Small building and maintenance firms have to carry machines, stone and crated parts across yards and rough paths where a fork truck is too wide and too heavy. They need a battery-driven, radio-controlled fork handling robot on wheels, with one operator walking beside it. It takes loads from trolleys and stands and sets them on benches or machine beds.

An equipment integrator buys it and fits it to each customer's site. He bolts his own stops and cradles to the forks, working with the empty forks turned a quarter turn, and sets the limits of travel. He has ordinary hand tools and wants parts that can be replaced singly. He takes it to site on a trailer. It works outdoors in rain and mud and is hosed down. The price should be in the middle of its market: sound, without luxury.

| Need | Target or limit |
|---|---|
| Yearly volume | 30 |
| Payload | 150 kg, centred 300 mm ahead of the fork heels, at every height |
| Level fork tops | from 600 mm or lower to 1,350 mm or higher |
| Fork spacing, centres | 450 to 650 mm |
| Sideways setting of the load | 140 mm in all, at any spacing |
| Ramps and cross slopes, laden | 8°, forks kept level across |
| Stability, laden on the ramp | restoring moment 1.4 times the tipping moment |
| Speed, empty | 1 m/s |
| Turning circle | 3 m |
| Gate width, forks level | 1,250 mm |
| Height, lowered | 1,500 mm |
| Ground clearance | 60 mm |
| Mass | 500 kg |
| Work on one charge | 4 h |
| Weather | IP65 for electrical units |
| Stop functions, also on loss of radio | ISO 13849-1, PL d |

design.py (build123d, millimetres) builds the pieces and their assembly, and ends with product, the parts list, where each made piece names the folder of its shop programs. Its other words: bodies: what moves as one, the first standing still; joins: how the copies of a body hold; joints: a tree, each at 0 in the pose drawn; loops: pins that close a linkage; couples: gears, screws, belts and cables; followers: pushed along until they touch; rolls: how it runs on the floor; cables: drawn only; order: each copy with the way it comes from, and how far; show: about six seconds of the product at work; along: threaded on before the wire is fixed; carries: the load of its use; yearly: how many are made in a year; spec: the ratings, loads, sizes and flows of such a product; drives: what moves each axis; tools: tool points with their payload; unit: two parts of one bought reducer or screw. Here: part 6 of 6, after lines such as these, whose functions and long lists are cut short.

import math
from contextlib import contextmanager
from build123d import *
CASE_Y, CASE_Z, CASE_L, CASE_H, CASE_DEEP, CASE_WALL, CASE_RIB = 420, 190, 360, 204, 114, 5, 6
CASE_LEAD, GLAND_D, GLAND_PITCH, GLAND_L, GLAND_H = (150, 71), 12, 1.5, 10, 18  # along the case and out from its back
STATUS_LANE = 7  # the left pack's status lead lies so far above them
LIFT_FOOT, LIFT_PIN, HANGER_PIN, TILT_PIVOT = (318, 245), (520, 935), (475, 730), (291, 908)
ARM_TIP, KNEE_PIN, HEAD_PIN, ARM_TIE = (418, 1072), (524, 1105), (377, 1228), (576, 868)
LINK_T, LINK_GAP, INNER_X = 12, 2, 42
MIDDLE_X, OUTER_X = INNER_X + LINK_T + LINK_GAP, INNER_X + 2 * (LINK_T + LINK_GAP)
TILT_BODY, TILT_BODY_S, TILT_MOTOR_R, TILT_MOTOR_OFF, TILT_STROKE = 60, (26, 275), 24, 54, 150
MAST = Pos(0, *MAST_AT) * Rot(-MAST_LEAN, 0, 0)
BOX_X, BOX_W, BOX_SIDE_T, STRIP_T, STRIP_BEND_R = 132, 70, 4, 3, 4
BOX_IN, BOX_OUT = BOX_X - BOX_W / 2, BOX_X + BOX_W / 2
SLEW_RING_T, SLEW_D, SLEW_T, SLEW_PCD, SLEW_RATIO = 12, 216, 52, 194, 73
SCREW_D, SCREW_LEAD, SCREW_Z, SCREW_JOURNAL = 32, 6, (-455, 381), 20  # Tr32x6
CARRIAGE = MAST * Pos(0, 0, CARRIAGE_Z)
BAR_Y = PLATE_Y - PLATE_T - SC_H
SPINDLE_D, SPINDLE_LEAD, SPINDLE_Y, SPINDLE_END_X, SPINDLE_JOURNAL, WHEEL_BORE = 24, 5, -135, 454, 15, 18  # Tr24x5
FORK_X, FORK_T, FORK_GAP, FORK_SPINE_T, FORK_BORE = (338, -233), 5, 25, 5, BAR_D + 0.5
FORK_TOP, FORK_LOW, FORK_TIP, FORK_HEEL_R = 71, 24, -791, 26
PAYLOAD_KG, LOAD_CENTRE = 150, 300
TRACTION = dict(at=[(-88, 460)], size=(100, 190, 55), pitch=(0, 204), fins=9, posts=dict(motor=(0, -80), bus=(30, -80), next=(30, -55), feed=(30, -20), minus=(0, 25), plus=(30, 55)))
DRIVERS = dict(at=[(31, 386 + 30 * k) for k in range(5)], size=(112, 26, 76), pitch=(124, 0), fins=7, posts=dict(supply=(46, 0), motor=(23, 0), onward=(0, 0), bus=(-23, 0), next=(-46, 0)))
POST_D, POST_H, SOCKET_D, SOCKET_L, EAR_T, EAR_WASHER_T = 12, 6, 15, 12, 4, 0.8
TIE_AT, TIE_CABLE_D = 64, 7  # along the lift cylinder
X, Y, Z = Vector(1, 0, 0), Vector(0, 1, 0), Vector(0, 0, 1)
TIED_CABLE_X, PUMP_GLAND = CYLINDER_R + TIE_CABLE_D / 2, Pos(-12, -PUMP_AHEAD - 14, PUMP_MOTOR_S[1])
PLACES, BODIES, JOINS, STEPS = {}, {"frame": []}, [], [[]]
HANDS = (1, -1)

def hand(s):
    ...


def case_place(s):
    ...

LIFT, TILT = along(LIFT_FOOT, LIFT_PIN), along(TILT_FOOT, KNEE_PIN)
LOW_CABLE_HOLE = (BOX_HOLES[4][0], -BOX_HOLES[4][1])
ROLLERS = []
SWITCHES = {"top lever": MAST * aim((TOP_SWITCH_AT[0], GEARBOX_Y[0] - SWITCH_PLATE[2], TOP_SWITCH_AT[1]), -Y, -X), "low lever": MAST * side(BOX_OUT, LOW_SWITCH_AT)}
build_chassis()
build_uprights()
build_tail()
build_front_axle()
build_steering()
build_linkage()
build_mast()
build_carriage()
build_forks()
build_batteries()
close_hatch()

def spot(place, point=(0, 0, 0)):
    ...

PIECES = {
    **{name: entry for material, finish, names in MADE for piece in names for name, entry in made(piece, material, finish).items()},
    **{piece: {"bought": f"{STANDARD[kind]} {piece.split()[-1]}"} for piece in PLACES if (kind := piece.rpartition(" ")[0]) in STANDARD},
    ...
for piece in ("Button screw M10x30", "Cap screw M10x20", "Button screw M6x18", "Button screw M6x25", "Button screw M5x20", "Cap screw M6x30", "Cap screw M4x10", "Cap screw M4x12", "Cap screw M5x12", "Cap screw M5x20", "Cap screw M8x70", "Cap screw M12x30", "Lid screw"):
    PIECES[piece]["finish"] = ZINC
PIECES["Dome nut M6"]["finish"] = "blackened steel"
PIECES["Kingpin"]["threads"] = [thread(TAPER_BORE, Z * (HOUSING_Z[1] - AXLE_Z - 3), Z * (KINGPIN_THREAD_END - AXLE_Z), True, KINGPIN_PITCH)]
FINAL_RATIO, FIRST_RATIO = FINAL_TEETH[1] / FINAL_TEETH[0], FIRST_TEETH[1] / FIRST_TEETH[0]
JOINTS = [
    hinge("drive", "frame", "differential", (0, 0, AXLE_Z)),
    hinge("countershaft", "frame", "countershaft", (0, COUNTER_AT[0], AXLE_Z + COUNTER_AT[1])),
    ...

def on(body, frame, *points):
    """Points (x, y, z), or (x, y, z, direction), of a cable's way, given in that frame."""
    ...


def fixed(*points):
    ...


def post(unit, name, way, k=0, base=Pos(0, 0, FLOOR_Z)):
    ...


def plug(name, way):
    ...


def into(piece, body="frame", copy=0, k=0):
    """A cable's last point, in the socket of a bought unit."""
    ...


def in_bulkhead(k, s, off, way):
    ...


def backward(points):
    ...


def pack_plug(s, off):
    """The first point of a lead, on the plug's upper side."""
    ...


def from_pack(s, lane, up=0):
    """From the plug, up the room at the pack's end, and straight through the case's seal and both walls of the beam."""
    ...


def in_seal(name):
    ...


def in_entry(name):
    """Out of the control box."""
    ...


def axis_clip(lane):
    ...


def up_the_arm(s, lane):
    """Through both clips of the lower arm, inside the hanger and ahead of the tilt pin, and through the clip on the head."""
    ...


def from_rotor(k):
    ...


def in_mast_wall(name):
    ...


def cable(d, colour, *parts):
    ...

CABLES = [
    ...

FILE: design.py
    cable(4, "black", pack_plug(1, (0, 6)), on("frame", case_place(1), *[(CASE_LEAD[0], CASE_H / 2 - CASE_RIB + h, CASE_LEAD[1], Y) for h in (-GLAND_L - 2, GLAND_H + 2)]),
          fixed((312, 548, 340), (250, 450, 368), (212, 385, 460), (196, 365, 530), (160, 362, 560), (122, 410, 530), (104, 560, 476)), backward(fixed(plug("right", Z), (111, 742, 457), *in_entry("right")))),
    cable(4, "black", from_pack(-1, 0, STATUS_LANE), fixed((-150, 300, 250), (-164, 420, 262), (-140, 560, 266), (-60, 608, 262), (30, 610, 256), (96, 601, 253), in_bulkhead(1, 1, (7, 0), Y), (112, 654, 296), (78, 645, 420)),
          backward(fixed(plug("left", Z), (66, 756, 455), *in_entry("left")))),
    # Motors and limit switches
    cable(12, "black", fixed(post(TRACTION, "motor", Z), (-90, 366, 252), (-96, 326, 266), (-106, 270, 258), in_bulkhead(0, -1, (0, 0), -Y)), into("Drive motor cover")),
    cable(TIE_CABLE_D, "black", fixed(post(DRIVERS, "motor", Z), (51, 372, 264), (43, 349, 271)),
          on("lift cylinder", LIFT, (TIED_CABLE_X + 0.1, 0, TIE_AT, Z), (42, -2, 140), (54, -12, 230), (49, -30, 330), (38, -48, 392), (12, -64, 411)), on("lift cylinder", LIFT * PUMP_GLAND, (0, 0, SOCKET_L + 4, -Z), (0, 0, 0, -Z))),
    # This loop is as long as the way to the actuator with the arm right down.
    cable(6, "black", fixed(post(DRIVERS, "motor", Z, 1), (44, 430, 286), (10, 490, 290), (-7, 567, 277), *in_seal("tilt"), (-7, 661, 310), (7, 632, 396), (8, 679, 430)), axis_clip(3),
          fixed((-12, 846, 468), (-65, 898, 560), (-136, 892, 668), (-118, 826, 738), (-36, 780, 712)), on("tilt actuator", TILT, (0, -TILT_MOTOR_OFF, -40)), into("Tilt actuator", "tilt actuator")),
    cable(6, "black", fixed(post(DRIVERS, "motor", Z, 2), (47, 462, 287), (17, 518, 298), *in_seal("roll"), (-15, 663, 331), (-26, 617, 421), (-52, 606, 540), (-62, 602, 610)), up_the_arm(-1, -2.5),
          on("head", MAST, (-34, 234, -40), (-MIDDLE_X - LINK_T / 2, 232, 0, -X), (-140, 216, 0), (-200, 160, 14)), into("Roll motor", "head")),
    cable(8, "black", fixed(post(DRIVERS, "motor", Z, 3), (48, 489, 286), (30, 540, 297), *in_seal("lift"), (22, 665, 315), (32, 613, 419), (50, 608, 540), (62, 602, 610)), up_the_arm(1, -2),
          on("head", MAST, (30, 230, -52)), into("Slip ring", "head")),
    cable(8, "black", from_rotor(2), on("mast", MAST, (12, 6, 30), (44, 12, 106), *in_mast_wall("motor in"), (140, 30, 160), (140, 56, 214), *in_mast_wall("motor out"), (60, 70, 276), (36, 88, 340)), into("Lift motor", "mast")),

    cable(6, "black", fixed(post(DRIVERS, "motor", Z, 4), (50, 522, 276), (22, 565, 278), *in_seal("steering"), (3, 678, 325), (12, 647, 404), (14, 667, 423)), axis_clip(-3),
          fixed((10, 850, 436), (0, 892, 540), (0, 896, 680)), into("Steering motor")),
    cable(4, "black", fixed(plug("top", Z), (62, 744, 462), *in_entry("top"), (59, 628, 492), (-30, 612, 520), (-56, 616, 570), (-62, 608, 614)), up_the_arm(-1, 3.5), on("head", MAST, (-32, 228, -30)), into("Slip ring", "head", k=1)),
    cable(4, "black", from_rotor(1), on("mast", MAST, (-14, 10, 30), (-50, 14, 110), *in_mast_wall("top in"), (-128, 30, 165), (-BOX_X, 68, 244), (-BOX_X, 103, 328), (-BOX_X, 42, 428), (-118, -20, 482), (-113, -66, 486, -Y),
                                          in_mast_wall("top out")[1], (-70, -112, 496), (-30, -143, 502)), into("Limit switch", "mast")),
    cable(4, "black", fixed(plug("low", Z), (111, 726, 462), *in_entry("low"), (83, 636, 491), (72, 619, 536), (62, 608, 614)), up_the_arm(1, 4), on("head", MAST, (38, 228, -30)), into("Slip ring", "head", k=2)),
    cable(4, "black", from_rotor(0), on("mast", MAST, (14, 14, -36), (56, 20, -116), *in_mast_wall("low in"), (126, 28, -165), (BOX_X, 68, -244), (BOX_X, 103, -328), (140, 62, -402), (BOX_OUT, *LOW_CABLE_HOLE, X),
                                          (190, 24, -460), (190, -18, -528), (190, -72, -550), (186, -112, -548)), into("Limit switch", "mast", 1)),
]

product = {
    "name": "All-terrain fork handling robot",
    "yearly": 30,
    "pieces": PIECES,
    "bodies": BODIES,
    "joins": JOINS,
    "joints": JOINTS,
    "loops": [{"between": pair, "at": [0, *at], "axis": list(X)} for pair, at in ((["hanger", "lower arm"], HANGER_PIN), (["lift rod", "hanger"], LIFT_PIN), (["push link", "head"], HEAD_PIN), (["tilt rod", "idler"], KNEE_PIN))],
    "couples": [
        {"follows": "countershaft", "drive": "drive", "ratio": -FINAL_RATIO, "between": ["Countershaft-1", "Differential-1"], "unit": True},
        {"follows": "drive rotor", "drive": "countershaft", "ratio": -FIRST_RATIO, "between": ["Drive rotor-1", "Countershaft-1"], "unit": True},
        # The differential lets the two wheels turn apart in a bend; the ratio is that of straight running
        *[{"follows": f"front {hand(s)} wheel", "drive": "drive", "ratio": 1, "between": [f"Side gear-{k + 1}", "Differential-1"], "unit": True} for k, s in enumerate(HANDS)],
        {"follows": "roll worm", "drive": "mast roll", "ratio": SLEW_RATIO, "between": ["Slew worm-1", "Slew ring-1"], "unit": True},
        {"follows": "lift screw", "drive": "carriage", "ratio": -360 / SCREW_LEAD, "between": ["Lift screw-1", "Lift nut-1"], "unit": True},
        {"follows": "side shift", "drive": "handwheel", "ratio": -SPINDLE_LEAD / 360, "between": ["Shift nut-1", "Shift spindle-1"], "unit": True},
        # Only the rollers that the load presses on the rods are sure to turn
        *[{"follows": body, "drive": "carriage", "friction": True, "between": [f"Guide rod-{HANDS.index(s) + 1}", roller]} for body, roller, s, _ in ROLLERS],
    ],
    "followers": [{"joint": lever, "between": [f"Switch lever-{k + 1}", cam], "toward": -1} for k, (lever, cam) in enumerate(zip(SWITCHES, ("Nut block-1", "Carriage plate-1")))],
    "drives": [
        {"joint": "drive", "by": ["Drive motor-1", "Drive rotor-1"], "rated": 185, "peak": 280, "speed": 450, "brake": True},
        {"joint": "steering", "by": ["Steering motor-1", "Steering shaft-1"], "rated": 120, "peak": 190, "speed": 30, "brake": True},
        {"joint": "arm lift", "by": ["Lift cylinder-1", "Lift rod-1"], "rated": 1850, "peak": 2100, "speed": 3.5, "brake": True},  # 15 kN on 124 mm; the lever runs from 93 to 141 over the range
        {"joint": "mast tilt", "by": ["Tilt actuator-1", "Tilt rod-1"], "rated": 1000, "peak": 1200, "speed": 4.5, "brake": True},  # 10 kN on 100 mm; the lever runs from 62 to 111
        {"joint": "mast roll", "by": ["Roll motor-1", "Slew worm-1"], "rated": 900, "peak": 1300, "speed": 4, "brake": True},
        {"joint": "carriage", "by": ["Lift motor-1", "Lift output-1"], "rated": 2900, "peak": 4500, "speed": 40, "brake": True},
    ],
    # Load chart, mast upright, at any spread and shift, with a restoring moment about twice the tipping moment or more: 150 kg with the arm right up (fork tops from 852 above the floor), 90 kg with it lowered (from 520).
    # On 10 degrees, with the arm up, the mast right back and the carriage above its middle, 1.6 times: 150 kg with the forks uphill or across, 120 kg with them downhill.
    # The tilt actuator's load cell and the lift cylinder's pressure weigh the load, and the inclinometer gives the slope; outside the chart the controller allows only moves that bring it back.
    # With more than 10 kg on the forks the mast rolls only within 3 degrees of level, by roll encoder and inclinometer, or back toward level; a load would slide at 11.
    # Laden it starts and stops at 0.5 m/s2, a third of what lifts the tail, and runs at 0.3 m/s at most (0.2 on slopes): too slowly to go over if the brake closes at once.
    "tools": [{"on": "Fork spine-1", "at": spot(CARRIAGE, (sum(FORK_X) / 2, BAR_Y - FORK_HEEL_R - LOAD_CENTRE, FORK_TOP)), "payload_kg": PAYLOAD_KG}],
    "carries": [{"on": ["Fork spine-1", "Fork spine-2"], "newtons": round(PAYLOAD_KG * 9.81)}],
    "rolls": {"along": [0, -1, 0], "wheels": [[f"{end} {hand(s)} wheel", f"Tyre-{2 * i + k + 1}"] for i, end in enumerate(("front", "rear")) for k, s in enumerate(HANDS)], "driven_by": "front right wheel"},
    "cables": CABLES,
    "order": STEPS[0],
    "show": [
        {"move": {"arm lift": -70, "carriage": -380}, "seconds": 1.5},
        {"move": {"drive": 150}, "seconds": 1},
        {"move": {"carriage": 270, "arm lift": 0, "mast tilt": 38}, "seconds": 1.5},
        {"move": {"handwheel": 2880, "steering": 45}, "seconds": 1},
        {"move": {"mast roll": 180, "carriage": 0}, "seconds": 1.5},
        {"move": {"mast roll": 0, "mast tilt": 0, "handwheel": 0, "steering": 0, "drive": 0}, "seconds": 1.5},
    ],
    "spec": {"grams": 375000, "volts": 48},
}
